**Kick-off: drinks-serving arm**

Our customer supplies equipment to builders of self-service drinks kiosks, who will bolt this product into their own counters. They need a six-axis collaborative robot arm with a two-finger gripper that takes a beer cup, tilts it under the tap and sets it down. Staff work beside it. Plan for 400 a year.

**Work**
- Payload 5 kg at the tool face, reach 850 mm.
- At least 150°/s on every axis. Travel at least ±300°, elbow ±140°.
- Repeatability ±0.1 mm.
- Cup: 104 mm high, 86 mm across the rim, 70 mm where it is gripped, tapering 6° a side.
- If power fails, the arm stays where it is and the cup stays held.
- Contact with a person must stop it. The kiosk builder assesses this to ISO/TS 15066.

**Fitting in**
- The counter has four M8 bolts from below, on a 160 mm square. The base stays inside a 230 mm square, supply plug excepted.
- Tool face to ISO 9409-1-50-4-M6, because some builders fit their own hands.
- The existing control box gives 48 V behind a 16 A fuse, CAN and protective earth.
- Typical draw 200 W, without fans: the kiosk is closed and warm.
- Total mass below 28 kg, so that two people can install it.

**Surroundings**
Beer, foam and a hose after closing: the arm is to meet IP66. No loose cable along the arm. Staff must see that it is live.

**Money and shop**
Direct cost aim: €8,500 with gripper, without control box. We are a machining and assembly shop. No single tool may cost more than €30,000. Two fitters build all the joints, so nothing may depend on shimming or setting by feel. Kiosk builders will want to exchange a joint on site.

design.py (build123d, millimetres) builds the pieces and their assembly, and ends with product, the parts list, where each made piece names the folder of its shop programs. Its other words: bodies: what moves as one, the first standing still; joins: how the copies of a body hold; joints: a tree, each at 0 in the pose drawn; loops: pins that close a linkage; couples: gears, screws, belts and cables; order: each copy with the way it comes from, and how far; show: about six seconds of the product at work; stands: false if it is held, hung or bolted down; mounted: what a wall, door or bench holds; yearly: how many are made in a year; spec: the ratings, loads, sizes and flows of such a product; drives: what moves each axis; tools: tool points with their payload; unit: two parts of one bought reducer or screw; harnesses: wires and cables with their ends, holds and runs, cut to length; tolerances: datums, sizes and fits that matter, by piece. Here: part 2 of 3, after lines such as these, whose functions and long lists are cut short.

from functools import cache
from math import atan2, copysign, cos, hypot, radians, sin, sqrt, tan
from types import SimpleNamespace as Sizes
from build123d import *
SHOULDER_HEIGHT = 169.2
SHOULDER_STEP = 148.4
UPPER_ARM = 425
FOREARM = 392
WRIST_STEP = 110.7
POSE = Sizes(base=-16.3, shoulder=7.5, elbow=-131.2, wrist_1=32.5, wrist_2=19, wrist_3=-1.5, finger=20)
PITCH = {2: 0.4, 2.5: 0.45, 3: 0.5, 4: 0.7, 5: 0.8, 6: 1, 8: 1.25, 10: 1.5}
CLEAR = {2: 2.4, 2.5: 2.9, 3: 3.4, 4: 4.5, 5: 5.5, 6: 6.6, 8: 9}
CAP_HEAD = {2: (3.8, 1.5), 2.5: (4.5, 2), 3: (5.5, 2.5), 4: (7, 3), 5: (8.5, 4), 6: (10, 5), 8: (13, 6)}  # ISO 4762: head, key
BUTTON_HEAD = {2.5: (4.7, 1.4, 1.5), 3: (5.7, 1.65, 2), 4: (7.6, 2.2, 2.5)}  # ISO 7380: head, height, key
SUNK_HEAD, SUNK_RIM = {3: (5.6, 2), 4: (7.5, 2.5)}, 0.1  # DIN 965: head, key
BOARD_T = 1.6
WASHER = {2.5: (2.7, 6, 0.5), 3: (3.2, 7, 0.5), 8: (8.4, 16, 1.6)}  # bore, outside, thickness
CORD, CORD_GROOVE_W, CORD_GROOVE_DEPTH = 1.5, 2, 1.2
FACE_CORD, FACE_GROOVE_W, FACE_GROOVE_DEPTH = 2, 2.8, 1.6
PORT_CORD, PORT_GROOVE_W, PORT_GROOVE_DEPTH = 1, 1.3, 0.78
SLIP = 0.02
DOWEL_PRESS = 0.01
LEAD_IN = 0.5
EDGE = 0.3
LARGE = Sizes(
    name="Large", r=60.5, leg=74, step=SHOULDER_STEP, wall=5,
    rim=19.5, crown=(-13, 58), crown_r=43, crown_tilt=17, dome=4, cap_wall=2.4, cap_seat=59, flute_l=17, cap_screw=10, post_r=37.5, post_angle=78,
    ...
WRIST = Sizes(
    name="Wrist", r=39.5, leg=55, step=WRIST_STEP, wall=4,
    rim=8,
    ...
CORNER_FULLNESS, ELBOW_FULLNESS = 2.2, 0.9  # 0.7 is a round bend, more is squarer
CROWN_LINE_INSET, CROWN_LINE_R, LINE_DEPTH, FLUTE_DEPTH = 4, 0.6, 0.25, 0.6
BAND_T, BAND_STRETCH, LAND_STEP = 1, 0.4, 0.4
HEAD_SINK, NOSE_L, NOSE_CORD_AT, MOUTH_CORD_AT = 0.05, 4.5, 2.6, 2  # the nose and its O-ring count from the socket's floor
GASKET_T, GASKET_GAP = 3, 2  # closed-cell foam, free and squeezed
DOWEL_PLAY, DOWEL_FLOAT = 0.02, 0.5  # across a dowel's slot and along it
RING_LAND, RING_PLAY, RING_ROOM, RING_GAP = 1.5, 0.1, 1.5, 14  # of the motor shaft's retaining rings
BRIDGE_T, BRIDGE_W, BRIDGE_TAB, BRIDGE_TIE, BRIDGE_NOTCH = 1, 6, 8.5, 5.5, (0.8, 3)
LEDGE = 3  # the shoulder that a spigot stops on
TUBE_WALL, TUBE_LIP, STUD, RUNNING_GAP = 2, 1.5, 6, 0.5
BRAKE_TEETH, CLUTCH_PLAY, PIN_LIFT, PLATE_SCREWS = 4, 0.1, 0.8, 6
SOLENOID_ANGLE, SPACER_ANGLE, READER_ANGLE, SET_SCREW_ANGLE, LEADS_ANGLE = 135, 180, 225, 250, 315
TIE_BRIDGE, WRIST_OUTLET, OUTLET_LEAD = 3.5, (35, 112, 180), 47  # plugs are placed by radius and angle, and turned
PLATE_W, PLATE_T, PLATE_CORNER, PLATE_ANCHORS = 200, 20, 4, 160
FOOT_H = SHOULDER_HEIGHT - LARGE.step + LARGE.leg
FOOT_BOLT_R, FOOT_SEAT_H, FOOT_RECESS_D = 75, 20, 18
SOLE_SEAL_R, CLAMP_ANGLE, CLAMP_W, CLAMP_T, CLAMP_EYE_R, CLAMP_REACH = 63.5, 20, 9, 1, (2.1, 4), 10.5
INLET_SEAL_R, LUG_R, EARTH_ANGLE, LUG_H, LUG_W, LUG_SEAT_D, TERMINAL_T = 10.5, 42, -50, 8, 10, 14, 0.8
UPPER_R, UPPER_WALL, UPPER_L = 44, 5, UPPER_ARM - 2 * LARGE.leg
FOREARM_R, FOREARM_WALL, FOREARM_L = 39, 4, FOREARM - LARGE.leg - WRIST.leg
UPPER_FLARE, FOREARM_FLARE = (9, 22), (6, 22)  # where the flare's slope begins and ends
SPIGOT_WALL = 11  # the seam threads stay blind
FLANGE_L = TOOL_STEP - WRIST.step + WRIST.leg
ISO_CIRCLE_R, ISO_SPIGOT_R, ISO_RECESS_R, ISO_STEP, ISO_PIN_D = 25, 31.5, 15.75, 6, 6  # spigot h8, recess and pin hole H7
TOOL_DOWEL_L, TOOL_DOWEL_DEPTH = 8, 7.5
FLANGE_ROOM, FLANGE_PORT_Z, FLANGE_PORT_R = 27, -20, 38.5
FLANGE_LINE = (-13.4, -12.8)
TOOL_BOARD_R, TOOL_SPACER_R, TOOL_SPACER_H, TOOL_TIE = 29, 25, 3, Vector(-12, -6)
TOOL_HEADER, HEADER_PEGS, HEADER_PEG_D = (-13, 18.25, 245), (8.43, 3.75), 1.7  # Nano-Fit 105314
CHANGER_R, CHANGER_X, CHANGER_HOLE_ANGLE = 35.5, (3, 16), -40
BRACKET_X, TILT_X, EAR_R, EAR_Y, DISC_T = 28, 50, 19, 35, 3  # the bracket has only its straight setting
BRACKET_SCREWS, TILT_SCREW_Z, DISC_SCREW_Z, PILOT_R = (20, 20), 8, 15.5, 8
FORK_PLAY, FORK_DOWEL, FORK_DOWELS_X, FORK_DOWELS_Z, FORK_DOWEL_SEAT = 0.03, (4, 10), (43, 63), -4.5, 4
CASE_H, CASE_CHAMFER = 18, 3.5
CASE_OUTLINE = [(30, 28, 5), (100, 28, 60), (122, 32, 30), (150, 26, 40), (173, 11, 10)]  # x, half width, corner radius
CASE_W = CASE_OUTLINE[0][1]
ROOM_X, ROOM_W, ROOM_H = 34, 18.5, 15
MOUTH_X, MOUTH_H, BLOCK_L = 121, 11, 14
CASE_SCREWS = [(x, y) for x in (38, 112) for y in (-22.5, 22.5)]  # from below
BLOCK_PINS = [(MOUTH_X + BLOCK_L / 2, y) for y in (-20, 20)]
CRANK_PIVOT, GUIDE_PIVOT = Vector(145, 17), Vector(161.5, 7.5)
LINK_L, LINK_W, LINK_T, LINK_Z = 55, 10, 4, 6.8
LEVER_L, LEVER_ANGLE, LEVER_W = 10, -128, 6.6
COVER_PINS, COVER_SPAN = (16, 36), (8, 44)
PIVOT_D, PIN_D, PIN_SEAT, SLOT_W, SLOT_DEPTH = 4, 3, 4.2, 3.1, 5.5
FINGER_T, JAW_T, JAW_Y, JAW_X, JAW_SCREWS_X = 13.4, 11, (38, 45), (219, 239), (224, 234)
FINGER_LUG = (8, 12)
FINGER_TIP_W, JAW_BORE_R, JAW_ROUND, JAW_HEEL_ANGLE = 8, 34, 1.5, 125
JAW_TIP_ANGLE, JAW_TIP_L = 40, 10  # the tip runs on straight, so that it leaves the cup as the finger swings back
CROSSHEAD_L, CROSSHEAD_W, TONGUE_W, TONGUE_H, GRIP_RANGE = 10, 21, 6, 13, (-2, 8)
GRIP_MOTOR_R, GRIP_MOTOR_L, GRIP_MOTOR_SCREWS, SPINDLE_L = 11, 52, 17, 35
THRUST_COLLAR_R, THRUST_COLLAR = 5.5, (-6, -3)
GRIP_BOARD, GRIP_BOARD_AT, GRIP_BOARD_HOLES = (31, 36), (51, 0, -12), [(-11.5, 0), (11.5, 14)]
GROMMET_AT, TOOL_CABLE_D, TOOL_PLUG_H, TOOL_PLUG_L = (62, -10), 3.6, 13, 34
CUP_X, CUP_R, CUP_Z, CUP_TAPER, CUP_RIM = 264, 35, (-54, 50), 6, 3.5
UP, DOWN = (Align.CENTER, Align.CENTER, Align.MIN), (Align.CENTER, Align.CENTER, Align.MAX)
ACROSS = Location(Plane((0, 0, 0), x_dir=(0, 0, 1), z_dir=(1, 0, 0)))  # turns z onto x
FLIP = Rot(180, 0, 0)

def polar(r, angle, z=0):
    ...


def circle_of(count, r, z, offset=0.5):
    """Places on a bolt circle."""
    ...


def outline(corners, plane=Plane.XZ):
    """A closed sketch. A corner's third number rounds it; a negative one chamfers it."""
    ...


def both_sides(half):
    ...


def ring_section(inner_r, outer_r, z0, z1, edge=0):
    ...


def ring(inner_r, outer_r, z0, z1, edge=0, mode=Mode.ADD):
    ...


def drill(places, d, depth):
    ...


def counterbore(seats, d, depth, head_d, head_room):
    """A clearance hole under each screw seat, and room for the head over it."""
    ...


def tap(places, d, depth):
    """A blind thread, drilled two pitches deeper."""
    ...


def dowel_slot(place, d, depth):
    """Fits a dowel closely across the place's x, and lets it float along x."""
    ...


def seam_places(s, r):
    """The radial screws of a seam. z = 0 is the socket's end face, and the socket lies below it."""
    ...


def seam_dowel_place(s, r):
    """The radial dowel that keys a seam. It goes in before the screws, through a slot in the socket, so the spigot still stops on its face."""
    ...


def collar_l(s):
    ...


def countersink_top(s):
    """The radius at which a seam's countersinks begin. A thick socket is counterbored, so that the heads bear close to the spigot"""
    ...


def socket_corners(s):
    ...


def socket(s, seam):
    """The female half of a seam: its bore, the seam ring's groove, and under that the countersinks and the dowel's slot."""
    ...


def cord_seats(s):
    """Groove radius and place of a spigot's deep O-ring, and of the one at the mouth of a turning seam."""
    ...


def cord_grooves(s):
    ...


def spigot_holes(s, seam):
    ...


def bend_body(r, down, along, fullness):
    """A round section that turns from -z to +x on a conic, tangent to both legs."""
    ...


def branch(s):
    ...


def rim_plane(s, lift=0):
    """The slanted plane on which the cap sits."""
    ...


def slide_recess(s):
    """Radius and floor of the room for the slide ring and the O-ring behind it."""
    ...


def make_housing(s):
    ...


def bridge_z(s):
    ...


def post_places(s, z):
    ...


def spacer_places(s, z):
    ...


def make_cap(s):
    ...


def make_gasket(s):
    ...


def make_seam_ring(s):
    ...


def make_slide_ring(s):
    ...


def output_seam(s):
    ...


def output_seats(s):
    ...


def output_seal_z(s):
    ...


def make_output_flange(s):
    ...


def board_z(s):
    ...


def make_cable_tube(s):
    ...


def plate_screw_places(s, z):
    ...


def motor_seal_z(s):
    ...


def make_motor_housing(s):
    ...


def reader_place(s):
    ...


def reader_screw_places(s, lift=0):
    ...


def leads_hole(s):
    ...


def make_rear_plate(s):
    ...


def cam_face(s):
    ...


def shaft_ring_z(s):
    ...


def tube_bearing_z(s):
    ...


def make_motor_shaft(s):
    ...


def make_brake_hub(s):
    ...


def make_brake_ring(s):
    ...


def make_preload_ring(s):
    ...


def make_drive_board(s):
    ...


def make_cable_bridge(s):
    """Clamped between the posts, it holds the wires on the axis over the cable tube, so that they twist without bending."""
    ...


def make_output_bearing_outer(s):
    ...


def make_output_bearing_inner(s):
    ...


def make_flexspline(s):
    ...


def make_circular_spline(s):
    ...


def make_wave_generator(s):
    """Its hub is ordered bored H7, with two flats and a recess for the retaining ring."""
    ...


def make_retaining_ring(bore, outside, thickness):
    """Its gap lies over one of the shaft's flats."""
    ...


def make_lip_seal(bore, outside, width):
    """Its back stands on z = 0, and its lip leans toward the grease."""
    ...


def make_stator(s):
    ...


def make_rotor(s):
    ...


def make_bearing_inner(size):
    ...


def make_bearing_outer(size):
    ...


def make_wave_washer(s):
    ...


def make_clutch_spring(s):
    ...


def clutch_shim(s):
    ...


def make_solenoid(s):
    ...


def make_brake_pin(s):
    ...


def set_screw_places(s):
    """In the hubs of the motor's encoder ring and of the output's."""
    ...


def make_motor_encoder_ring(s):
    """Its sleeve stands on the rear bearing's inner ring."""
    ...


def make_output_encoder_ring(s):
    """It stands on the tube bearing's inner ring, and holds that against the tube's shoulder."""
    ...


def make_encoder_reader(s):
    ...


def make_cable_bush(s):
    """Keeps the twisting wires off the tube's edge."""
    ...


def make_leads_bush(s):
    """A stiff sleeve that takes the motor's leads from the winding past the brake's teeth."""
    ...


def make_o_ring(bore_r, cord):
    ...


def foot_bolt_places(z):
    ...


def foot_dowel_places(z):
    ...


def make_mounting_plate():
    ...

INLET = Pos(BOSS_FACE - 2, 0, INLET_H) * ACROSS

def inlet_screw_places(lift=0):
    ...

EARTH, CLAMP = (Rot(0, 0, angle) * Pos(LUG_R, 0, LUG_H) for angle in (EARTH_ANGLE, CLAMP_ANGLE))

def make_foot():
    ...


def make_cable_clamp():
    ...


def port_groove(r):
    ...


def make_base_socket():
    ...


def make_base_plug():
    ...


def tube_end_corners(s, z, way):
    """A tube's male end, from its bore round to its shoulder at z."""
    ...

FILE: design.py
def flare_corners(r, wall, flare):
    """Outside and inside of a tube's flared end, from the shoulder at z = 0 toward the middle."""
    start, end = flare
    return [(LARGE.r, 0), (LARGE.r, start, 8), (r, end, 14)], [(LARGE.socket_r - SPIGOT_WALL, start + 4, 5), (r - wall, end - 2, 8)]


def upper_tube_corners():
    outside, inside = flare_corners(UPPER_R, UPPER_WALL, UPPER_FLARE)
    return [[*half, *[(r, UPPER_L - z, *rest) for r, z, *rest in reversed(half)]] for half in (outside, inside)]


def forearm_tube_corners():
    outside, inside = flare_corners(FOREARM_R, FOREARM_WALL, FOREARM_FLARE)
    return ([*outside, (FOREARM_R, FOREARM_L)],
            [*inside, (FOREARM_R - FOREARM_WALL, FOREARM_L - 20, 10), (WRIST.socket_r - SPIGOT_WALL, FOREARM_L - 4, 5)])


def tube_section(corners, length, far):
    outside, inside = corners
    return outline([*tube_end_corners(LARGE, 0, -1), *outside, *tube_end_corners(far, length, 1)[::-1], *inside[::-1]])


def tube_ends(length, far):
    return (LARGE, Location()), (far, Pos(0, 0, length) * FLIP)


def arm_tube(corners, length, far):
    with BuildPart() as tube:
        revolve(tube_section(corners, length, far), Axis.Z)
        for s, seam in tube_ends(length, far):
            revolve(seam * cord_grooves(s)[0], Axis.Z, mode=Mode.SUBTRACT)
            spigot_holes(s, seam)
    return tube.part


def make_upper_tube():
    return arm_tube(upper_tube_corners(), UPPER_L, LARGE)


def make_forearm_tube():
    return arm_tube(forearm_tube_corners(), FOREARM_L, WRIST)


ELBOW_SEAMS = Pos(0, 0, -LARGE.leg) * FLIP, branch(LARGE)


def elbow_body(inset=0):
    return bend_body(LARGE.r - inset, LARGE.leg - collar_l(LARGE), LARGE.leg - collar_l(LARGE), ELBOW_FULLNESS)


def elbow_room(past=0):
    depth = LARGE.socket_depth + LEDGE
    with BuildPart(mode=Mode.PRIVATE) as room:
        add(elbow_body(LARGE.wall))
        for seam in ELBOW_SEAMS:
            split(bisect_by=Plane(seam).offset(-depth), keep=Keep.BOTTOM)
        with Locations(*[seam * Pos(0, 0, -depth) for seam in ELBOW_SEAMS]):
            Cylinder(LARGE.socket_r - LEDGE, depth + past, align=UP)
    return room.part


def make_elbow():
    with BuildPart() as elbow:
        add(elbow_body())
        with Locations(*ELBOW_SEAMS):
            Cylinder(LARGE.r - LAND_STEP, collar_l(LARGE), align=DOWN)
        add(elbow_room(), mode=Mode.SUBTRACT)
        for seam in ELBOW_SEAMS:
            socket(LARGE, seam)
    return elbow.part


# Tool flange

SOCKET_PORT, BUTTON_PORT = (Rot(0, 0, angle) * Pos(FLANGE_PORT_R, 0, FLANGE_PORT_Z) * ACROSS for angle in (0, -90))


def tool_spacer_places(lift=0):
    return [Pos(polar(TOOL_SPACER_R, angle, lift - FLANGE_ROOM)) for angle in (90, 200, 340)]


def tool_flange_section():
    s, room_r = WRIST, WRIST.socket_r - LEDGE
    return outline([(0, ISO_STEP - FLANGE_L), (ISO_RECESS_R, ISO_STEP - FLANGE_L), (ISO_RECESS_R, -FLANGE_L, -LEAD_IN), (ISO_SPIGOT_R, -FLANGE_L, -LEAD_IN),
                    (ISO_SPIGOT_R, ISO_STEP - FLANGE_L), (s.r, ISO_STEP - FLANGE_L, 3), (s.r, -collar_l(s)), (s.r - LAND_STEP, -collar_l(s)), (s.r - LAND_STEP, 0),
                    *socket_corners(s), (room_r, -s.socket_depth), (room_r, -FLANGE_ROOM), (0, -FLANGE_ROOM)])


def tool_flange_line():
    return ring_section(WRIST.r - LINE_DEPTH, WRIST.r, *FLANGE_LINE)


def make_tool_flange():
    with BuildPart() as flange:
        revolve(tool_flange_section(), Axis.Z)
        revolve(tool_flange_line(), Axis.Z, mode=Mode.SUBTRACT)
        socket(WRIST, Location())
        tap([place * FLIP for place in circle_of(4, ISO_CIRCLE_R, -FLANGE_L)], 6, 9)
        drill([Pos(ISO_CIRCLE_R, 0, -FLANGE_L) * FLIP], ISO_PIN_D, TOOL_DOWEL_DEPTH)
        tap(tool_spacer_places(), WRIST.post, 4.5)
        drill([SOCKET_PORT, BUTTON_PORT], 8, 9)
        drill([SOCKET_PORT * FLIP, BUTTON_PORT * FLIP], 12.5, 2)
    return flange.part


def make_tool_board():
    with BuildPart() as board:
        Cylinder(TOOL_BOARD_R, BOARD_T, align=UP)
        tie_holes = [TOOL_TIE + (0, side * TIE_BRIDGE, BOARD_T) for side in (1, -1)]
        drill([*tool_spacer_places(FLANGE_ROOM + BOARD_T), *tie_holes], WRIST.post + 0.2, BOARD_T)
        header = Pos(*TOOL_HEADER[:2], BOARD_T) * Rot(0, 0, TOOL_HEADER[2])
        drill([header * Pos(HEADER_PEGS[0], side * HEADER_PEGS[1]) for side in (1, -1)], HEADER_PEG_D, BOARD_T)
    return board.part


def make_tool_socket():
    with BuildPart() as outlet:
        ring(0, 4, -6, 7)
        ring(0, 6, 0, 2)
        port_groove(4)
    return outlet.part


def make_tool_plug():
    with BuildPart() as plug:
        revolve(outline([(4, 2), (6, 2, -0.5), (6, 8, -0.5), (5, 8), (5, TOOL_PLUG_H + 8), (3, TOOL_PLUG_L, 2.5), (0, TOOL_PLUG_L), (0, 7), (4, 7)]), Axis.Z)
        drill(circle_of(16, 6.3, 8), 1.2, 6)  # the coupling nut's grip
        with Locations(Pos(0, 0, TOOL_PLUG_H) * ACROSS):
            Cone(4.5, 3.2, 10, align=UP)
    return plug.part


def make_teach_button():
    with BuildPart() as button:
        revolve(outline([(0, -6), (4, -6), (4, 0), (6, 0), (6, 2, -0.5), (3.5, 2), (3.5, 3.5, 1), (0, 3.5)]), Axis.Z)
        port_groove(4)
    return button.part


# Gripper

def bracket_screw_places(x):
    return [Pos(x, y * BRACKET_SCREWS[0] / 2, z * BRACKET_SCREWS[1] / 2) * ACROSS for y, z in ((-2, 0), (2, 0), (0, -1.2), (0, 1.2))]


def make_changer_base():
    with BuildPart() as base:
        revolve(outline([(0, -4), (ISO_RECESS_R - SLIP, -4, -LEAD_IN), (ISO_RECESS_R - SLIP, 0), (ISO_SPIGOT_R + 0.5, 0), (ISO_SPIGOT_R + 0.5, 0.5 - ISO_STEP),
                         (CHANGER_R, 0.5 - ISO_STEP), (CHANGER_R, CHANGER_X[0]), (0, CHANGER_X[0])]), Axis.Z)
        drill(circle_of(4, ISO_CIRCLE_R, CHANGER_X[0]), CLEAR[6], CHANGER_X[0])
        drill([(ISO_CIRCLE_R, 0, CHANGER_X[0])], ISO_PIN_D - 2 * DOWEL_PRESS, CHANGER_X[0])
    return base.part


def make_changer_ring():
    back, front = CHANGER_X
    with BuildPart() as coupling:
        revolve(outline([(0, back), (CHANGER_R, back, -EDGE), (CHANGER_R, front, -EDGE), (PILOT_R - SLIP, front), (PILOT_R - SLIP, front + 2, -LEAD_IN), (0, front + 2)]), Axis.Z)
        drill(circle_of(4, ISO_CIRCLE_R, front), 11, front - back)
        drill([Rot(0, 0, CHANGER_HOLE_ANGLE) * Pos(CHANGER_R, 0, (back + front) / 2) * ACROSS], 3, 3)
        drill([ACROSS.inverse() * place for place in bracket_screw_places(front)], 5, 10)
    return coupling.part


def make_changer_latch():
    with BuildPart() as latch:
        revolve(Rot(0, 0, 60) * outline([(CHANGER_R, -4), (CHANGER_R + 4, -4, 1), (CHANGER_R + 4, CHANGER_X[1] - 0.5, 1), (CHANGER_R, CHANGER_X[1] - 0.5)]), Axis.Z, 60)
        with Locations(*[Rot(0, 0, angle) * Pos(CHANGER_R, 0, -4) for angle in (76, 104)]):
            Box(12, 6, 7, mode=Mode.SUBTRACT)
    return latch.part


def ear_places(y, z):
    """Two screws on each ear, heads outward."""
    return [side * Pos(TILT_X, y, way * z) * Rot(-90, 0, 0) for side in (Location(), FLIP) for way in (1, -1)]


def fork_dowel_places(y):
    """Two dowels under one tilt cover set the gripper's pitch: the first in a round hole of the case, the second in a slot."""
    return [Pos(x, y, FORK_DOWELS_Z) * Rot(-90, 0, 0) for x in FORK_DOWELS_X]


def bracket_plate():
    with BuildSketch(Plane.YZ.offset(CHANGER_X[1]), mode=Mode.PRIVATE) as plate:
        Circle(CHANGER_R)
        Rectangle(2 * EAR_Y + 2, 2 * EAR_R)
        fillet([v for v in plate.vertices() if abs(hypot(v.X, v.Y) - CHANGER_R) < 0.01], 7)
        Rectangle(2 * EAR_Y, 4 * CHANGER_R, mode=Mode.INTERSECT)
    return plate.sketch


def make_gripper_bracket():
    with BuildPart() as bracket:
        extrude(bracket_plate(), BRACKET_X - CHANGER_X[1])
        with BuildSketch(Plane.XZ.offset(CASE_W + FORK_PLAY), Plane.XZ.offset(-EAR_Y)):
            with Locations((TILT_X, 0)):
                Circle(EAR_R)
                Rectangle(TILT_X - BRACKET_X, 2 * EAR_R, align=(Align.MAX, Align.CENTER))
        extrude(amount=EAR_Y - CASE_W - FORK_PLAY)
        drill(fork_dowel_places(EAR_Y), FORK_DOWEL[0] - 2 * DOWEL_PRESS, EAR_Y - CASE_W)
        counterbore(bracket_screw_places(BRACKET_X - 6), 5, 6, 9.5, 6)
        drill([Pos(CHANGER_X[1] + 2.5, 0, 0) * ACROSS], 2 * PILOT_R, 2.5)
        counterbore(ear_places(EAR_Y - 4.2, TILT_SCREW_Z), 4, 3, 8, 5)
        drill(ear_places(EAR_Y, DISC_SCREW_Z), 2, EAR_Y - CASE_W)
    return bracket.part


def tilt_cover_section():
    return outline([(0, 0), (EAR_R, 0), (EAR_R, DISC_T, -0.8), (0, DISC_T)])


def tilt_cover_seats():
    return [Pos(0, side * DISC_SCREW_Z, 1) for side in (1, -1)]


def make_tilt_cover():
    with BuildPart() as disc:
        revolve(tilt_cover_section(), Axis.Z)
        counterbore(tilt_cover_seats(), 2, 1, 4.2, DISC_T)
    return disc.part


def mirrored(*points):
    return [(point.X, side * point.Y) for point in points for side in (1, -1)]


DRIVE_PIN = CRANK_PIVOT + polar(LEVER_L, POSE.finger + LEVER_ANGLE)
LINK_REACH = polar(LINK_L, POSE.finger)


def case_room():
    half = [(ROOM_X, ROOM_W, 4.5), (MOUTH_X - 14, ROOM_W, 4.5), (MOUTH_X - 14, GRIP_MOTOR_R + 1, 1), (MOUTH_X + 5, GRIP_MOTOR_R + 1, 4.5)]
    return outline(both_sides(half), Plane.XY)


def case_groove():
    ends = [DRIVE_PIN.X + travel + way * (CROSSHEAD_L / 2 + 2.2) for travel, way in zip(GRIP_RANGE, (-1, 1))]
    return outline(both_sides([(x, TONGUE_W / 2, 2.2) for x in ends]), Plane.XY)


def case_half(pin_play=-2 * DOWEL_PRESS):
    """What both halves share: the parting face is z = 0, and the metal lies below it."""
    with BuildPart(mode=Mode.PRIVATE) as half:
        extrude(outline(both_sides(CASE_OUTLINE), Plane.XY), CASE_H, dir=(0, 0, -1))
        chamfer(half.edges().group_by(Axis.Z)[0], CASE_CHAMFER)
        with Locations((MOUTH_X, 0)):
            Box(80, 80, MOUTH_H, align=(Align.MIN, Align.CENTER, Align.MAX), mode=Mode.SUBTRACT)
        extrude(case_room(), ROOM_H, dir=(0, 0, -1), mode=Mode.SUBTRACT)
        extrude(case_groove(), TONGUE_H + 0.1, dir=(0, 0, -1), mode=Mode.SUBTRACT)
        drill([(x, y, -MOUTH_H) for x, y in (*mirrored(CRANK_PIVOT, GUIDE_PIVOT), *BLOCK_PINS)], PIVOT_D + pin_play, PIN_SEAT)
        drill(ear_places(CASE_W, TILT_SCREW_Z)[1:3], 4, CASE_W - ROOM_W)
    return half.part


def grip_spacer_places(lift=0):
    return [Pos(GRIP_BOARD_AT) * Pos(x, y, lift - TOOL_SPACER_H) for x, y in GRIP_BOARD_HOLES]


def case_screw_seats():
    return [Pos(x, y, -10) * FLIP for x, y in CASE_SCREWS]


def make_gripper_case():
    pivot, index = fork_dowel_places(CASE_W)
    with BuildPart() as case:
        add(case_half())
        counterbore(case_screw_seats(), 3, 10, 6, 10)
        drill(grip_spacer_places(), WRIST.post, CASE_H - ROOM_H)
        drill([pivot], FORK_DOWEL[0] + DOWEL_PLAY, FORK_DOWEL_SEAT + 0.5)
        dowel_slot(index, FORK_DOWEL[0], FORK_DOWEL_SEAT + 0.5)
    return case.part


def make_gripper_lid():
    with BuildPart() as lid:
        add(case_half(0.05))
        tap(CASE_SCREWS, 3, 7)
        drill([(GROMMET_AT[0], -GROMMET_AT[1])], 6, CASE_H)
    return lid.part


def make_gripper_board():
    with BuildPart() as board:
        with BuildSketch():
            RectangleRounded(*GRIP_BOARD, 4)
        extrude(amount=BOARD_T)
        drill([(x, y, BOARD_T) for x, y in GRIP_BOARD_HOLES], WRIST.post + 0.2, BOARD_T)
    return board.part


def motor_screw_places(x):
    return [Pos(x, side * GRIP_MOTOR_SCREWS / 2, 0) * ACROSS for side in (1, -1)]


def make_motor_block():
    with BuildPart() as block:
        extrude(outline(both_sides([(MOUTH_X, 30.5, 1), (MOUTH_X + BLOCK_L, 28.5, 3)]), Plane.XY), MOUTH_H - 0.05, both=True)
        drill([(x, y, MOUTH_H) for x, y in BLOCK_PINS], PIVOT_D + 0.1, 2 * MOUTH_H)
        drill([Pos(MOUTH_X + BLOCK_L, 0, 0) * ACROSS], 8, BLOCK_L)
        counterbore(motor_screw_places(MOUTH_X + 8), 3, 8, 6, BLOCK_L)
    return block.part


def make_gripper_motor():
    """A spindle drive: thrust bearings in its gearhead hold the spindle's collar."""
    with BuildPart() as motor:
        revolve(outline([(0, -GRIP_MOTOR_L), (GRIP_MOTOR_R - 1, -GRIP_MOTOR_L), (GRIP_MOTOR_R - 1, 6 - GRIP_MOTOR_L), (GRIP_MOTOR_R, 6 - GRIP_MOTOR_L),
                         (GRIP_MOTOR_R, 0), (4 - SLIP, 0), (4 - SLIP, 2), (3.05, 2), (3.05, -8), (0, -8)]), Axis.Z)
        ring(0, THRUST_COLLAR_R + 0.05, THRUST_COLLAR[0] - 0.02, THRUST_COLLAR[1] + 0.02, mode=Mode.SUBTRACT)
        drill([ACROSS.inverse() * place for place in motor_screw_places(0)], 3, 5)
    return motor.part


def make_gripper_spindle():
    with BuildPart() as spindle:
        ring(0, 3, -7.5, SPINDLE_L)
        ring(0, THRUST_COLLAR_R, *THRUST_COLLAR)
    return spindle.part


def make_crosshead():
    with BuildPart() as crosshead:
        with BuildSketch(Plane.YZ) as cross:
            Rectangle(CROSSHEAD_W, 10)
            Rectangle(TONGUE_W - 0.1, 2 * TONGUE_H)
            fillet(cross.vertices().sort_by_distance((0, 0, 0))[:4], 2.2)
        extrude(amount=CROSSHEAD_L / 2, both=True)
        with Locations((0, CROSSHEAD_W / 2), (0, -CROSSHEAD_W / 2)):
            Box(SLOT_W, 2 * SLOT_DEPTH, FINGER_T, mode=Mode.SUBTRACT)
        drill([Pos(CROSSHEAD_L / 2, 0, 0) * ACROSS], 6, CROSSHEAD_L)
    return crosshead.part


def link_outline(lever):
    with BuildSketch(mode=Mode.PRIVATE) as link:
        SlotCenterPoint((LINK_L / 2, 0), (0, 0), LINK_W)
        if lever:
            SlotCenterPoint(polar(LEVER_L / 2, LEVER_ANGLE), (0, 0), LEVER_W)
    return link.sketch


def crank_pin_points():
    return [polar(LEVER_L, LEVER_ANGLE), *[Vector(x, 0) for x in COVER_PINS]]


def link_plate(lever):
    with BuildPart() as link:
        extrude(link_outline(lever), LINK_T)
        drill([(0, 0, LINK_T)], PIVOT_D + 0.05, LINK_T)
        drill([(LINK_L, 0, LINK_T)], PIVOT_D - 2 * DOWEL_PRESS, LINK_T)
        if lever:
            drill([point + (0, 0, LINK_T) for point in crank_pin_points()], PIN_D - 2 * DOWEL_PRESS, LINK_T)
    return link.part


def make_crank_link():
    return link_plate(True)


def make_guide_link():
    return link_plate(False)


def make_link_cover():
    with BuildPart() as cover:
        extrude(outline(both_sides([(x, LINK_W / 2 - 0.5, 1) for x in COVER_SPAN]), Plane.XY), LINK_Z, both=True)
        drill([(x, 0, LINK_Z) for x in COVER_PINS], PIN_D + 0.1, 2 * LINK_Z)
    return cover.part


def jaw_screw_places(y):
    return [Pos(x, y, 0) * Rot(-90, 0, 0) for x in JAW_SCREWS_X]


def finger_outline():
    knuckle, heel = CRANK_PIVOT + LINK_REACH, GUIDE_PIVOT + LINK_REACH
    (seat, back), (start, tip) = JAW_Y, JAW_X
    inner = seat - FINGER_TIP_W
    return outline([(knuckle.X - 5, knuckle.Y + 5, 4.5), (knuckle.X - 5, knuckle.Y - 3.5, 4.5), (heel.X - 2, heel.Y - 5, 5), (heel.X + 4, heel.Y - 5, 4),
                    (heel.X + 7, inner, 2.8), (tip, inner, 2), (tip, seat), (start - 3, seat, 2.8), (start - 3, back, 1), (knuckle.X + 7, back, 10)], Plane.XY)


def finger_lug():
    """Behind the jaw the finger is as high as its links."""
    x, y, (length, width) = JAW_X[0] - 3 - EDGE, JAW_Y[1] - EDGE, FINGER_LUG
    return outline([(x - length, y - width, 1), (x, y - width, 1), (x, y, 1), (x - length, y, 1)], Plane.XY)


def make_finger():
    with BuildPart() as finger:
        extrude(finger_outline(), FINGER_T / 2, both=True)
        extrude(finger_lug(), LINK_Z + LINK_T, both=True)
        drill([pivot + LINK_REACH + (0, 0, FINGER_T / 2) for pivot in (CRANK_PIVOT, GUIDE_PIVOT)], PIVOT_D + 0.05, FINGER_T)
        drill(jaw_screw_places(JAW_Y[0]), 4, FINGER_TIP_W + 0.5)
    return finger.part


def cup_r(z):
    return CUP_R + (z - JAW_T / 2) * tan(radians(CUP_TAPER))


def jaw_outline(side):
    (seat, back), (start, tip) = JAW_Y, JAW_X
    centre = Vector(CUP_X, 0)
    heel = centre + polar(JAW_BORE_R, JAW_HEEL_ANGLE)
    with BuildSketch(mode=Mode.PRIVATE) as plan:
        with BuildLine():
            Polyline(heel, (heel.X, seat), (start, seat), (start, back), (CUP_X, back))
            outer = RadiusArc((CUP_X, back), centre + polar(back, JAW_TIP_ANGLE), back)
            inner = RadiusArc(centre + polar(JAW_BORE_R, JAW_TIP_ANGLE), heel, -JAW_BORE_R)
            sides = [Line(end, end + polar(JAW_TIP_L, JAW_TIP_ANGLE - 90)) for end in (outer @ 1, inner @ 0)]
            TangentArc(sides[0] @ 1, sides[1] @ 1, tangent=outer % 1)
        make_face()
        fillet(plan.vertices().sort_by_distance((heel.X, seat, 0))[0], 4.5)
        fillet([plan.vertices().sort_by_distance(heel)[0], *plan.vertices().group_by(Axis.X)[0]], JAW_ROUND + 0.3)
    return side * plan.sketch


def make_cup_jaw(side):
    """The bore has the cup's taper, so the two jaws are a mirrored pair."""
    with BuildPart() as jaw:
        extrude(jaw_outline(side), JAW_T / 2, both=True)
        fillet(jaw.faces().filter_by(Plane.XY).edges(), JAW_ROUND)
        with Locations((CUP_X, 0)):
            Cone(cup_r(-JAW_T / 2), cup_r(JAW_T / 2), JAW_T, mode=Mode.SUBTRACT)
        drill([side * place for place in jaw_screw_places(JAW_Y[1])], CLEAR[4], JAW_Y[1] - JAW_Y[0])
    return jaw.part


def make_grommet():
    with BuildPart() as grommet:
        revolve(outline([(TOOL_CABLE_D / 2, -4), (4, -4), (4, -3), (3, -3), (3, 0), (5, 0), (5, 1.5), (3, 3), (TOOL_CABLE_D / 2, 3)]), Axis.Z)
    return grommet.part


def make_cup():
    bottom, top = CUP_Z
    foot_r, lip_r = cup_r(bottom), cup_r(top)
    with BuildPart() as cup:
        revolve(outline([(0, bottom), (foot_r, bottom, 2), (lip_r - 0.2, top - 2), (lip_r + CUP_RIM, top - 2, 0.9), (lip_r + CUP_RIM, top, 0.9), (lip_r - 0.4, top),
                         (foot_r - 0.6, bottom + 0.6, 1.5), (0, bottom + 0.6)]), Axis.Z)
    return cup.part


# Fasteners

def hex_socket(key, z, depth):
    with BuildSketch(Plane.XY.offset(z), mode=Mode.PRIVATE) as hexagon:
        RegularPolygon(key / 2, 6, major_radius=False)
    extrude(hexagon.sketch, -depth, mode=Mode.SUBTRACT)


@cache
def make_cap_screw(d, length):
    head, key = CAP_HEAD[d]
    with BuildPart() as screw:
        revolve(outline([(0, -length), (d / 2, -length, -0.1 * d), (d / 2, 0), (head / 2, 0), (head / 2, d, -0.1 * d), (0, d)]), Axis.Z)
        hex_socket(key, d, 0.55 * d)
    return screw.part


@cache
def make_button_screw(d, length):
    head, height, key = BUTTON_HEAD[d]
    with BuildPart() as screw:
        with BuildSketch(Plane.XZ):
            with BuildLine():
                Polyline((0.6 * key, height), (0, height), (0, -length), (0.4 * d, -length), (d / 2, 0.1 * d - length), (d / 2, 0), (head / 2, 0), (head / 2, 0.15 * height))
                RadiusArc((0.6 * key, height), (head / 2, 0.15 * height), 0.55 * head)
            make_face()
        revolve(axis=Axis.Z)
        hex_socket(key, height, 0.6 * height)
    return screw.part


@cache
def make_sunk_screw(d, length):
    head, key = SUNK_HEAD[d]
    with BuildPart() as screw:
        revolve(outline([(0, -length), (d / 2, -length, -0.1 * d), (d / 2, (d - head) / 2 - SUNK_RIM), (head / 2, -SUNK_RIM), (head / 2, 0), (0, 0)]), Axis.Z)
        hex_socket(key, 0, 0.4 * d)
    return screw.part


@cache
def make_set_screw(d, length):
    with BuildPart() as screw:
        revolve(outline([(0, -length), (d / 2, -length, -0.12 * d), (d / 2, 0), (0, 0)]), Axis.Z)
        hex_socket(0.45 * d, 0, 0.55 * d)
    return screw.part


@cache
def make_pull_dowel(d, length):
    with BuildPart() as dowel:
        revolve(outline([(0, -length), (d / 2, -length, -EDGE), (d / 2, 0), (0, 0)]), Axis.Z)
        drill([(0, 0, 0)], 3 - PITCH[3], length / 2)  # the puller's M3 thread
    return dowel.part


@cache
def make_spacer(d, height, stud=STUD):
    with BuildPart() as spacer:
        with BuildSketch():
            RegularPolygon(CAP_HEAD[d][0] / 2, 6, major_radius=False)
        extrude(amount=height)
        Cylinder(d / 2, stud, align=DOWN)
        drill([(0, 0, height)], d, STUD + 1)
    return spacer.part


@cache
def make_washer(bore, outside, height):
    with BuildPart() as washer:
        ring(bore / 2, outside / 2, 0, height)
    return washer.part


@cache
def make_dowel(d, length):
    with BuildPart() as dowel:
        Cylinder(d / 2, length, align=UP)
        chamfer(dowel.edges().filter_by(GeomType.CIRCLE), EDGE)
    return dowel.part


# Where the links stand. A housing's frame has z toward its cap and x along its branch.

BASE = Pos(0, 0, PLATE_T)
J1 = BASE * Pos(0, 0, SHOULDER_HEIGHT) * Rot(0, 0, POSE.base - 90)
J2 = J1 * Pos(SHOULDER_STEP, 0, 0) * ACROSS * Rot(0, 0, -POSE.shoulder)
J3 = J2 * Pos(UPPER_ARM, 0, 0) * Rot(0, 0, 180)
ELBOW = J3 * Pos(0, 0, -SHOULDER_STEP) * Rot(0, 0, 180 - POSE.elbow) * FLIP
J4 = ELBOW * Pos(FOREARM, 0, 0) * Rot(0, 0, 180)
J5 = J4 * Rot(0, 0, POSE.wrist_1 - 90) * Pos(0, 0, -WRIST_STEP) * ACROSS
J6 = J5 * Rot(0, 0, POSE.wrist_2) * Pos(0, 0, -WRIST_STEP) * ACROSS
FLANGE = J6 * Rot(0, 0, POSE.wrist_3) * output_seam(WRIST)
TOOL_FACE = FLANGE * Pos(0, 0, -FLANGE_L) * FLIP
HAND = TOOL_FACE * ACROSS
SIDES = HAND, HAND * FLIP
TOOL_PLUG = FLANGE * SOCKET_PORT * Rot(0, 0, 180)

MODULES = [(LARGE, J1), (LARGE, J2), (LARGE, J3), (WRIST, J4), (WRIST, J5), (WRIST, J6)]
SEAMS = {"Large": [BASE * Pos(0, 0, FOOT_H), J1 * branch(LARGE), ELBOW * ELBOW_SEAMS[0], J2 * branch(LARGE), J3 * branch(LARGE), ELBOW * ELBOW_SEAMS[1]],
         "Wrist": [J5 * branch(WRIST), J6 * branch(WRIST), FLANGE, J4 * branch(WRIST)]}  # the first three take the output flanges
HERE, PORT_SEAL = Location(), Pos(0, 0, PORT_GROOVE_DEPTH / 2)


def in_modules(s, piece, *places):
    return [frame * place * piece for size, frame in MODULES if size is s for place in places or [HERE]]


def on_outputs(s, piece, *places):
    return [seam * output_seam(s).inverse() * place * piece for seam in SEAMS[s.name][:3] for place in places or [HERE]]


def at_seams(s, piece, *places):
    return [seam * place * piece for seam in SEAMS[s.name] for place in places or [HERE]]


def on_fingers(piece, *places):
    return [side * place * piece for side in SIDES for place in places or [HERE]]


def bearing_places(s):
    return Pos(0, 0, s.front_bearing_z), Pos(0, 0, s.plate_z[0])


def solenoid_place(s):
    return Rot(0, 0, SOLENOID_ANGLE) * Pos(s.pin_r, 0, s.plate_z[2])


def link_place(pivot, z=0):
    return Pos(pivot + (0, 0, z)) * Rot(0, 0, POSE.finger)


if __name__ == "__main__":
    assembly = Compound(children=[
        HERE * make_mounting_plate(),  # Mounting plate-1
        BASE * make_foot(),  # Foot-1
        BASE * Pos(0, 0, FACE_GROOVE_DEPTH / 2) * make_o_ring(SOLE_SEAL_R, FACE_CORD),  # Foot O-ring-1
        *[BASE * place * make_dowel(6, 16) for place in foot_dowel_places(-10)],  # Foot dowel
        *[BASE * place * make_washer(*WASHER[8]) for place in foot_bolt_places(FOOT_SEAT_H)],  # Foot washer
        *[BASE * place * make_cap_screw(8, 35) for place in foot_bolt_places(FOOT_SEAT_H + WASHER[8][2])],  # Foot screw
        BASE * INLET * make_base_socket(),  # Base socket-1
        *[BASE * INLET * place * make_button_screw(2.5, 8) for place in inlet_screw_places(2.5)],  # Base socket screw
        BASE * INLET * PORT_SEAL * make_o_ring(INLET_SEAL_R, PORT_CORD),  # Base socket O-ring-1
        BASE * EARTH * Pos(0, 0, TERMINAL_T) * make_button_screw(4, 8),  # Earth screw-1
        BASE * INLET * make_base_plug(),  # Base plug-1
        BASE * CLAMP * make_cable_clamp(),  # Cable clamp-1
        BASE * CLAMP * Pos(0, 0, CLAMP_T) * make_button_screw(4, 8),  # Cable clamp screw-1
        J2 * branch(LARGE) * make_upper_tube(),  # Upper tube-1
        ELBOW * make_elbow(),  # Elbow-1
        ELBOW * branch(LARGE) * make_forearm_tube(),  # Forearm tube-1
        *in_modules(LARGE, make_housing(LARGE)),  # Large housing
        *in_modules(LARGE, make_cap(LARGE)),  # Large cap
        *in_modules(LARGE, make_gasket(LARGE), rim_plane(LARGE, -GASKET_GAP).location),  # Large cap gasket
        *in_modules(LARGE, make_washer(*WASHER[LARGE.post]), *post_places(LARGE, LARGE.cap_seat)),  # Large cap washer
        *in_modules(LARGE, make_button_screw(LARGE.post, LARGE.cap_screw), *post_places(LARGE, LARGE.cap_seat + WASHER[LARGE.post][2])),  # Large cap screw
        *in_modules(LARGE, make_slide_ring(LARGE)),  # Large slide ring
        *in_modules(LARGE, make_o_ring(LARGE.gear_r + LEAD_IN, FACE_CORD), Pos(0, 0, slide_recess(LARGE)[1] - FACE_GROOVE_DEPTH / 2)),  # Large slide O-ring
        *in_modules(LARGE, make_output_bearing_outer(LARGE)),  # Large output bearing outer
        *in_modules(LARGE, make_flexspline(LARGE)),  # Large flexspline
        *in_modules(LARGE, make_wave_generator(LARGE)),  # Large wave generator
        *in_modules(LARGE, make_retaining_ring(*LARGE.cam_ring), Pos(0, 0, cam_face(LARGE) + RING_LAND)),  # Large retaining ring
        *in_modules(LARGE, make_retaining_ring(*LARGE.shaft_ring), Pos(0, 0, shaft_ring_z(LARGE))),  # Large shaft retaining ring

        *in_modules(LARGE, make_lip_seal(*LARGE.motor_seal), Pos(0, 0, motor_seal_z(LARGE)) * FLIP),  # Large motor lip seal
        *in_modules(LARGE, make_cap_screw(LARGE.bolt, LARGE.case_screw), *[place * FLIP for place in circle_of(LARGE.bolts, LARGE.case_r, LARGE.gear_z[1])]),  # Large case screw
        *in_modules(LARGE, make_motor_housing(LARGE)),  # Large motor housing
        *in_modules(LARGE, make_stator(LARGE)),  # Large stator
        *in_modules(LARGE, make_rotor(LARGE)),  # Large rotor
        *in_modules(LARGE, make_motor_shaft(LARGE)),  # Large motor shaft
        *in_modules(LARGE, make_bearing_inner(LARGE.tube_bearing), Pos(0, 0, tube_bearing_z(LARGE))),  # Large tube bearing inner
        *in_modules(LARGE, make_bearing_outer(LARGE.tube_bearing), Pos(0, 0, tube_bearing_z(LARGE))),  # Large tube bearing outer
        *in_modules(LARGE, make_bearing_inner(LARGE.bearing), *bearing_places(LARGE)),  # Large bearing inner
        *in_modules(LARGE, make_bearing_outer(LARGE.bearing), *bearing_places(LARGE)),  # Large bearing outer
        *in_modules(LARGE, make_wave_washer(LARGE), Pos(0, 0, LARGE.plate_z[0] + LARGE.bearing[2])),  # Large wave washer
        *in_modules(LARGE, make_brake_hub(LARGE)),  # Large brake hub
        *in_modules(LARGE, make_brake_ring(LARGE), Pos(0, 0, LARGE.brake_z[2])),  # Large brake ring
        *in_modules(LARGE, make_preload_ring(LARGE), Pos(0, 0, LARGE.brake_z[1])),  # Large preload ring
        *in_modules(LARGE, make_washer(*clutch_shim(LARGE)), Pos(0, 0, LARGE.stack_z[1])),  # Large brake washer
        *in_modules(LARGE, make_clutch_spring(LARGE), Pos(0, 0, LARGE.brake_z[0])),  # Large brake spring
        *in_modules(LARGE, make_rear_plate(LARGE)),  # Large rear plate
        *in_modules(LARGE, make_leads_bush(LARGE), Pos(leads_hole(LARGE))),  # Large leads bush
        *in_modules(LARGE, make_cap_screw(*LARGE.plate_screw), *plate_screw_places(LARGE, LARGE.plate_z[2])),  # Large plate screw
        *in_modules(LARGE, make_solenoid(LARGE), solenoid_place(LARGE)),  # Large brake solenoid
        *in_modules(LARGE, make_brake_pin(LARGE), solenoid_place(LARGE)),  # Large brake pin
        *in_modules(LARGE, make_motor_encoder_ring(LARGE)),  # Large motor encoder ring
        *in_modules(LARGE, make_encoder_reader(LARGE), reader_place(LARGE)),  # Large encoder reader
        *in_modules(LARGE, make_cap_screw(2, 6), *reader_screw_places(LARGE, 3)),  # Large reader screw
        *in_modules(LARGE, make_spacer(LARGE.post, LARGE.spacer_h), *spacer_places(LARGE, LARGE.plate_z[2])),  # Large spacer
        *in_modules(LARGE, make_drive_board(LARGE), Pos(0, 0, board_z(LARGE))),  # Large drive board
        *in_modules(LARGE, make_spacer(LARGE.post, LARGE.post_h), *post_places(LARGE, board_z(LARGE) + BOARD_T), *post_places(LARGE, bridge_z(LARGE) + BRIDGE_T)),  # Large post
        *in_modules(LARGE, make_cable_bridge(LARGE), Pos(0, 0, bridge_z(LARGE))),  # Large cable bridge
        *in_modules(LARGE, make_button_screw(LARGE.post, 8), spacer_places(LARGE, board_z(LARGE) + BOARD_T)[2]),  # Large board screw
        *on_outputs(LARGE, make_output_bearing_inner(LARGE)),  # Large output bearing inner
        *on_outputs(LARGE, make_circular_spline(LARGE)),  # Large circular spline
        *on_outputs(LARGE, make_output_flange(LARGE)),  # Large output flange
        *on_outputs(LARGE, make_lip_seal(*LARGE.output_seal), Pos(0, 0, output_seal_z(LARGE))),  # Large output lip seal
        *on_outputs(LARGE, make_cap_screw(LARGE.bolt, LARGE.output_screw), *output_seats(LARGE)),  # Large output screw
        *on_outputs(LARGE, make_cable_tube(LARGE)),  # Large cable tube
        *in_modules(LARGE, make_cable_bush(LARGE), Pos(0, 0, board_z(LARGE) + BOARD_T)),  # Large cable bush
        *in_modules(LARGE, make_output_encoder_ring(LARGE)),  # Large output encoder ring
        *in_modules(LARGE, make_set_screw(*LARGE.set_screw), *set_screw_places(LARGE)),  # Large set screw
        *on_outputs(LARGE, make_o_ring(cord_seats(LARGE)[1][0], CORD), output_seam(LARGE) * Pos(0, 0, cord_seats(LARGE)[1][1])),  # Large mouth O-ring
        *at_seams(LARGE, make_o_ring(cord_seats(LARGE)[0][0], CORD), Pos(0, 0, cord_seats(LARGE)[0][1])),  # Large O-ring
        *at_seams(LARGE, make_pull_dowel(*LARGE.seam_dowel), seam_dowel_place(LARGE, LARGE.r - BAND_T - HEAD_SINK)),  # Large seam dowel
        *at_seams(LARGE, make_sunk_screw(LARGE.bolt, LARGE.seam_screw), *seam_places(LARGE, countersink_top(LARGE) - HEAD_SINK)),  # Large seam screw
        *at_seams(LARGE, make_seam_ring(LARGE)),  # Large seam ring
        *in_modules(WRIST, make_housing(WRIST)),  # Wrist housing
        *in_modules(WRIST, make_cap(WRIST)),  # Wrist cap
        *in_modules(WRIST, make_gasket(WRIST), rim_plane(WRIST, -GASKET_GAP).location),  # Wrist cap gasket
        *in_modules(WRIST, make_washer(*WASHER[WRIST.post]), *post_places(WRIST, WRIST.cap_seat)),  # Wrist cap washer
        *in_modules(WRIST, make_button_screw(WRIST.post, WRIST.cap_screw), *post_places(WRIST, WRIST.cap_seat + WASHER[WRIST.post][2])),  # Wrist cap screw
        *in_modules(WRIST, make_slide_ring(WRIST)),  # Wrist slide ring
        *in_modules(WRIST, make_o_ring(WRIST.gear_r + LEAD_IN, FACE_CORD), Pos(0, 0, slide_recess(WRIST)[1] - FACE_GROOVE_DEPTH / 2)),  # Wrist slide O-ring
        *in_modules(WRIST, make_output_bearing_outer(WRIST)),  # Wrist output bearing outer
        *in_modules(WRIST, make_flexspline(WRIST)),  # Wrist flexspline
        *in_modules(WRIST, make_wave_generator(WRIST)),  # Wrist wave generator
        *in_modules(WRIST, make_retaining_ring(*WRIST.cam_ring), Pos(0, 0, cam_face(WRIST) + RING_LAND)),  # Wrist retaining ring
        *in_modules(WRIST, make_retaining_ring(*WRIST.shaft_ring), Pos(0, 0, shaft_ring_z(WRIST))),  # Wrist shaft retaining ring
        *in_modules(WRIST, make_lip_seal(*WRIST.motor_seal), Pos(0, 0, motor_seal_z(WRIST)) * FLIP),  # Wrist motor lip seal
        *in_modules(WRIST, make_cap_screw(WRIST.bolt, WRIST.case_screw), *[place * FLIP for place in circle_of(WRIST.bolts, WRIST.case_r, WRIST.gear_z[1])]),  # Wrist case screw
        *in_modules(WRIST, make_motor_housing(WRIST)),  # Wrist motor housing
        *in_modules(WRIST, make_stator(WRIST)),  # Wrist stator
        *in_modules(WRIST, make_rotor(WRIST)),  # Wrist rotor
        *in_modules(WRIST, make_motor_shaft(WRIST)),  # Wrist motor shaft
        *in_modules(WRIST, make_bearing_inner(WRIST.tube_bearing), Pos(0, 0, tube_bearing_z(WRIST))),  # Wrist tube bearing inner
        *in_modules(WRIST, make_bearing_outer(WRIST.tube_bearing), Pos(0, 0, tube_bearing_z(WRIST))),  # Wrist tube bearing outer
        *in_modules(WRIST, make_bearing_inner(WRIST.bearing), *bearing_places(WRIST)),  # Wrist bearing inner
        *in_modules(WRIST, make_bearing_outer(WRIST.bearing), *bearing_places(WRIST)),  # Wrist bearing outer
        *in_modules(WRIST, make_wave_washer(WRIST), Pos(0, 0, WRIST.plate_z[0] + WRIST.bearing[2])),  # Wrist wave washer
        *in_modules(WRIST, make_brake_hub(WRIST)),  # Wrist brake hub
        *in_modules(WRIST, make_brake_ring(WRIST), Pos(0, 0, WRIST.brake_z[2])),  # Wrist brake ring
        *in_modules(WRIST, make_preload_ring(WRIST), Pos(0, 0, WRIST.brake_z[1])),  # Wrist preload ring
        *in_modules(WRIST, make_washer(*clutch_shim(WRIST)), Pos(0, 0, WRIST.stack_z[1])),  # Wrist brake washer
        *in_modules(WRIST, make_clutch_spring(WRIST), Pos(0, 0, WRIST.brake_z[0])),  # Wrist brake spring
        *in_modules(WRIST, make_rear_plate(WRIST)),  # Wrist rear plate
        *in_modules(WRIST, make_leads_bush(WRIST), Pos(leads_hole(WRIST))),  # Wrist leads bush
        *in_modules(WRIST, make_cap_screw(*WRIST.plate_screw), *plate_screw_places(WRIST, WRIST.plate_z[2])),  # Wrist plate screw
        *in_modules(WRIST, make_solenoid(WRIST), solenoid_place(WRIST)),  # Wrist brake solenoid
        *in_modules(WRIST, make_brake_pin(WRIST), solenoid_place(WRIST)),  # Wrist brake pin
        *in_modules(WRIST, make_motor_encoder_ring(WRIST)),  # Wrist motor encoder ring
        *in_modules(WRIST, make_encoder_reader(WRIST), reader_place(WRIST)),  # Wrist encoder reader
        *in_modules(WRIST, make_cap_screw(2, 6), *reader_screw_places(WRIST, 3)),  # Wrist reader screw
        *in_modules(WRIST, make_spacer(WRIST.post, WRIST.spacer_h), *spacer_places(WRIST, WRIST.plate_z[2])),  # Wrist spacer
        *in_modules(WRIST, make_drive_board(WRIST), Pos(0, 0, board_z(WRIST))),  # Wrist drive board
        *in_modules(WRIST, make_spacer(WRIST.post, WRIST.post_h), *post_places(WRIST, board_z(WRIST) + BOARD_T), *post_places(WRIST, bridge_z(WRIST) + BRIDGE_T)),  # Wrist post
        *in_modules(WRIST, make_cable_bridge(WRIST), Pos(0, 0, bridge_z(WRIST))),  # Wrist cable bridge
        *in_modules(WRIST, make_button_screw(WRIST.post, 8), spacer_places(WRIST, board_z(WRIST) + BOARD_T)[2]),  # Wrist board screw
        *on_outputs(WRIST, make_output_bearing_inner(WRIST)),  # Wrist output bearing inner
        *on_outputs(WRIST, make_circular_spline(WRIST)),  # Wrist circular spline
        *on_outputs(WRIST, make_output_flange(WRIST)),  # Wrist output flange
        *on_outputs(WRIST, make_lip_seal(*WRIST.output_seal), Pos(0, 0, output_seal_z(WRIST))),  # Wrist output lip seal
        *on_outputs(WRIST, make_cap_screw(WRIST.bolt, WRIST.output_screw), *output_seats(WRIST)),  # Wrist output screw
        *on_outputs(WRIST, make_cable_tube(WRIST)),  # Wrist cable tube
        *in_modules(WRIST, make_cable_bush(WRIST), Pos(0, 0, board_z(WRIST) + BOARD_T)),  # Wrist cable bush
        *in_modules(WRIST, make_output_encoder_ring(WRIST)),  # Wrist output encoder ring
        *in_modules(WRIST, make_set_screw(*WRIST.set_screw), *set_screw_places(WRIST)),  # Wrist set screw
        *on_outputs(WRIST, make_o_ring(cord_seats(WRIST)[1][0], CORD), output_seam(WRIST) * Pos(0, 0, cord_seats(WRIST)[1][1])),  # Wrist mouth O-ring
        *at_seams(WRIST, make_o_ring(cord_seats(WRIST)[0][0], CORD), Pos(0, 0, cord_seats(WRIST)[0][1])),  # Wrist O-ring
        *at_seams(WRIST, make_pull_dowel(*WRIST.seam_dowel), seam_dowel_place(WRIST, WRIST.r - BAND_T - HEAD_SINK)),  # Wrist seam dowel
        *at_seams(WRIST, make_sunk_screw(WRIST.bolt, WRIST.seam_screw), *seam_places(WRIST, countersink_top(WRIST) - HEAD_SINK)),  # Wrist seam screw
        *at_seams(WRIST, make_seam_ring(WRIST)),  # Wrist seam ring
        FLANGE * make_tool_flange(),  # Tool flange-1
        FLANGE * Pos(0, 0, TOOL_SPACER_H - FLANGE_ROOM) * make_tool_board(),  # Tool board-1
        *[FLANGE * place * make_washer(2.7, 5, TOOL_SPACER_H) for place in tool_spacer_places()],  # Board sleeve
        *[FLANGE * place * make_button_screw(2.5, 8) for place in tool_spacer_places(TOOL_SPACER_H + BOARD_T)],  # Tool board screw
        FLANGE * SOCKET_PORT * make_tool_socket(),  # Tool socket-1
        *[FLANGE * port * PORT_SEAL * make_o_ring(4, PORT_CORD) for port in (SOCKET_PORT, BUTTON_PORT)],  # Port O-ring
        TOOL_PLUG * make_tool_plug(),  # Tool plug-1
        FLANGE * BUTTON_PORT * make_teach_button(),  # Teach button-1
        TOOL_FACE * Pos(ISO_CIRCLE_R, 0, CHANGER_X[0] - TOOL_DOWEL_L) * make_dowel(ISO_PIN_D, TOOL_DOWEL_L),  # Tool dowel-1
        TOOL_FACE * make_changer_base(),  # Changer base-1
        TOOL_FACE * make_changer_ring(),  # Changer ring-1
        TOOL_FACE * Rot(0, 0, 180) * make_changer_latch(),  # Changer latch-1
        *[TOOL_FACE * place * make_cap_screw(6, 10) for place in circle_of(4, ISO_CIRCLE_R, CHANGER_X[0])],  # Changer screw
        HAND * make_gripper_bracket(),  # Gripper bracket-1
        *[HAND * place * make_cap_screw(5, 12) for place in bracket_screw_places(BRACKET_X - 6)],  # Bracket screw
        *[HAND * place * make_cap_screw(4, 10) for place in ear_places(EAR_Y - 4.2, TILT_SCREW_Z)],  # Tilt screw
        *[HAND * place * make_pull_dowel(*FORK_DOWEL) for place in fork_dowel_places(CASE_W - FORK_DOWEL_SEAT + FORK_DOWEL[1])],  # Fork dowel
        *on_fingers(make_tilt_cover(), ear_places(EAR_Y, 0)[0]),  # Tilt cover
        *[HAND * place * make_cap_screw(2, 6) for place in ear_places(EAR_Y + 1, DISC_SCREW_Z)],  # Tilt cover screw
        HAND * make_gripper_case(),  # Gripper case-1
        HAND * FLIP * make_gripper_lid(),  # Gripper lid-1
        *[HAND * place * make_cap_screw(3, 16) for place in case_screw_seats()],  # Gripper case screw
        HAND * Pos(*GROMMET_AT, CASE_H) * make_grommet(),  # Grommet-1
        HAND * Pos(GRIP_BOARD_AT) * make_gripper_board(),  # Gripper board-1
        *[HAND * place * make_washer(2.7, 5, TOOL_SPACER_H) for place in grip_spacer_places()],  # Board sleeve
        *[HAND * place * make_washer(*WASHER[2.5]) for place in grip_spacer_places(TOOL_SPACER_H + BOARD_T)],  # Gripper board washer
        *[HAND * place * make_button_screw(2.5, 8) for place in grip_spacer_places(TOOL_SPACER_H + BOARD_T + WASHER[2.5][2])],  # Gripper board screw
        HAND * make_motor_block(),  # Motor block-1
        *[HAND * Pos(x, y, -MOUTH_H - PIN_SEAT) * make_dowel(PIVOT_D, 30) for x, y in (*mirrored(CRANK_PIVOT, GUIDE_PIVOT), *BLOCK_PINS)],  # Case pin
        HAND * Pos(MOUTH_X, 0, 0) * ACROSS * make_gripper_motor(),  # Gripper motor-1
        HAND * Pos(MOUTH_X, 0, 0) * ACROSS * make_gripper_spindle(),  # Gripper spindle-1
        *[HAND * place * make_cap_screw(3, 12) for place in motor_screw_places(MOUTH_X + 8)],  # Gripper motor screw
        HAND * Pos(DRIVE_PIN.X, 0, 0) * make_crosshead(),  # Crosshead-1
        *on_fingers(make_crank_link(), *[link_place(CRANK_PIVOT, z) for z in (-LINK_Z - LINK_T, LINK_Z)]),  # Crank link
        *on_fingers(make_guide_link(), *[link_place(GUIDE_PIVOT, z) for z in (-LINK_Z - LINK_T, LINK_Z)]),  # Guide link
        *on_fingers(make_link_cover(), link_place(CRANK_PIVOT)),  # Link cover
        *on_fingers(make_dowel(PIN_D, 20), *[link_place(CRANK_PIVOT, -10) * Pos(point) for point in crank_pin_points()]),  # Crank pin
        *on_fingers(make_dowel(PIVOT_D, 20), *[link_place(pivot, -10) * Pos(LINK_L, 0) for pivot in (CRANK_PIVOT, GUIDE_PIVOT)]),  # Knuckle pin
        *on_fingers(make_finger()),  # Finger
        HAND * make_cup_jaw(HERE),  # Cup jaw-1
        HAND * make_cup_jaw(FLIP),  # Cup jaw mirrored-1
        *on_fingers(make_button_screw(4, 12), *jaw_screw_places(JAW_Y[1])),  # Jaw screw
        HAND * Pos(CUP_X, 0, 0) * make_cup(),  # Cup-1
    ])


# The product

AXES = ["base", "shoulder", "elbow", "wrist 1", "wrist 2", "wrist 3"]
LINKS = ["foot", "turret", "upper arm", "forearm", "wrist link 1", "wrist link 2", "hand"]
ANGLES = [POSE.base, -POSE.shoulder, -POSE.elbow, POSE.wrist_1, POSE.wrist_2, POSE.wrist_3]
TRAVEL = [360, 360, 165, 360, 360, 360]
GEAR_RATIO = 101  # 200 teeth fixed, 202 turning
CASTING, BAR = "aluminium A356", "aluminium 6061-T6"  # the foundry delivers its castings heat treated to T6
WHITE, GREY, SILVER, BRIGHT = "#ecebe8 paint", "#6a6b6d paint", "anodised aluminium", "stainless steel"


def at(frame, *point):
    return [round(v, 3) for v in (frame * Pos(*point)).position]


def way(frame, *direction):
    return [round(v, 6) for v in (frame * Pos(*direction)).position - frame.position]


def copies(name, count, first=1):
    return [f"{name}-{first + k}" for k in range(count)]


def of(joint, *parts):
    """The copies of these parts in one joint module."""
    s = MODULES[joint][0]
    counts = {"case screw": s.bolts, "output screw": s.output_bolts, "plate screw": PLATE_SCREWS, "set screw": 2,
              "spacer": 3, "bearing inner": 2, "bearing outer": 2, "reader screw": 2, "post": 4, "cap screw": 2, "cap washer": 2}
    return [copy for part in parts for copy in copies(f"{s.name} {part}", counts.get(part, 1), 1 + joint % 3 * counts.get(part, 1))]


def of_seam(s, seam, *parts):
    counts = {"seam screw": s.seam_screws, "seam dowel": 1, "seam ring": 1, "O-ring": 1}
    return [copy for part in parts or counts for copy in copies(f"{s.name} {part}", counts[part], 1 + seam * counts[part])]


def made(name, material, finish):
    return {name: {"folder": name.lower().replace(" ", "_"), "material": material, "finish": finish}}


def bought(name, what, material=None, finish=None, grams=None, **more):
    return {name: {"bought": what, **{key: value for key, value in (("material", material), ("finish", finish), ("grams", grams)) if value}, **more}}


def thread(place, d, depth, male=False, pitch=None):
    return {"male": male, "d": d, "pitch": pitch or PITCH[d], "from": at(place, 0, 0, 0), "to": at(place, 0, 0, -depth)}


def spacer(name, d, height):
    return bought(name, f"hexagon spacer M{d}x{height}, male-female", "brass C360", "nickel", round(0.06 * d * height, 1),
                  threads=[thread(HERE, d, STUD, True), thread(Pos(0, 0, height), d, STUD + 1)])


def lip_seal(name, size):
    return bought(name, "radial shaft seal G {}x{}x{}".format(*size), "rubber NBR", "black rubber", round(size[1] * size[2] / 60, 1))


def retaining_ring(name, shaft_d, size):
    return bought(name, f"single-turn retaining ring for a DIN 471 groove, {shaft_d:g} x {size[2]}", "spring steel", "steel", round(size[1] ** 2 / 470, 1), flexible=True)
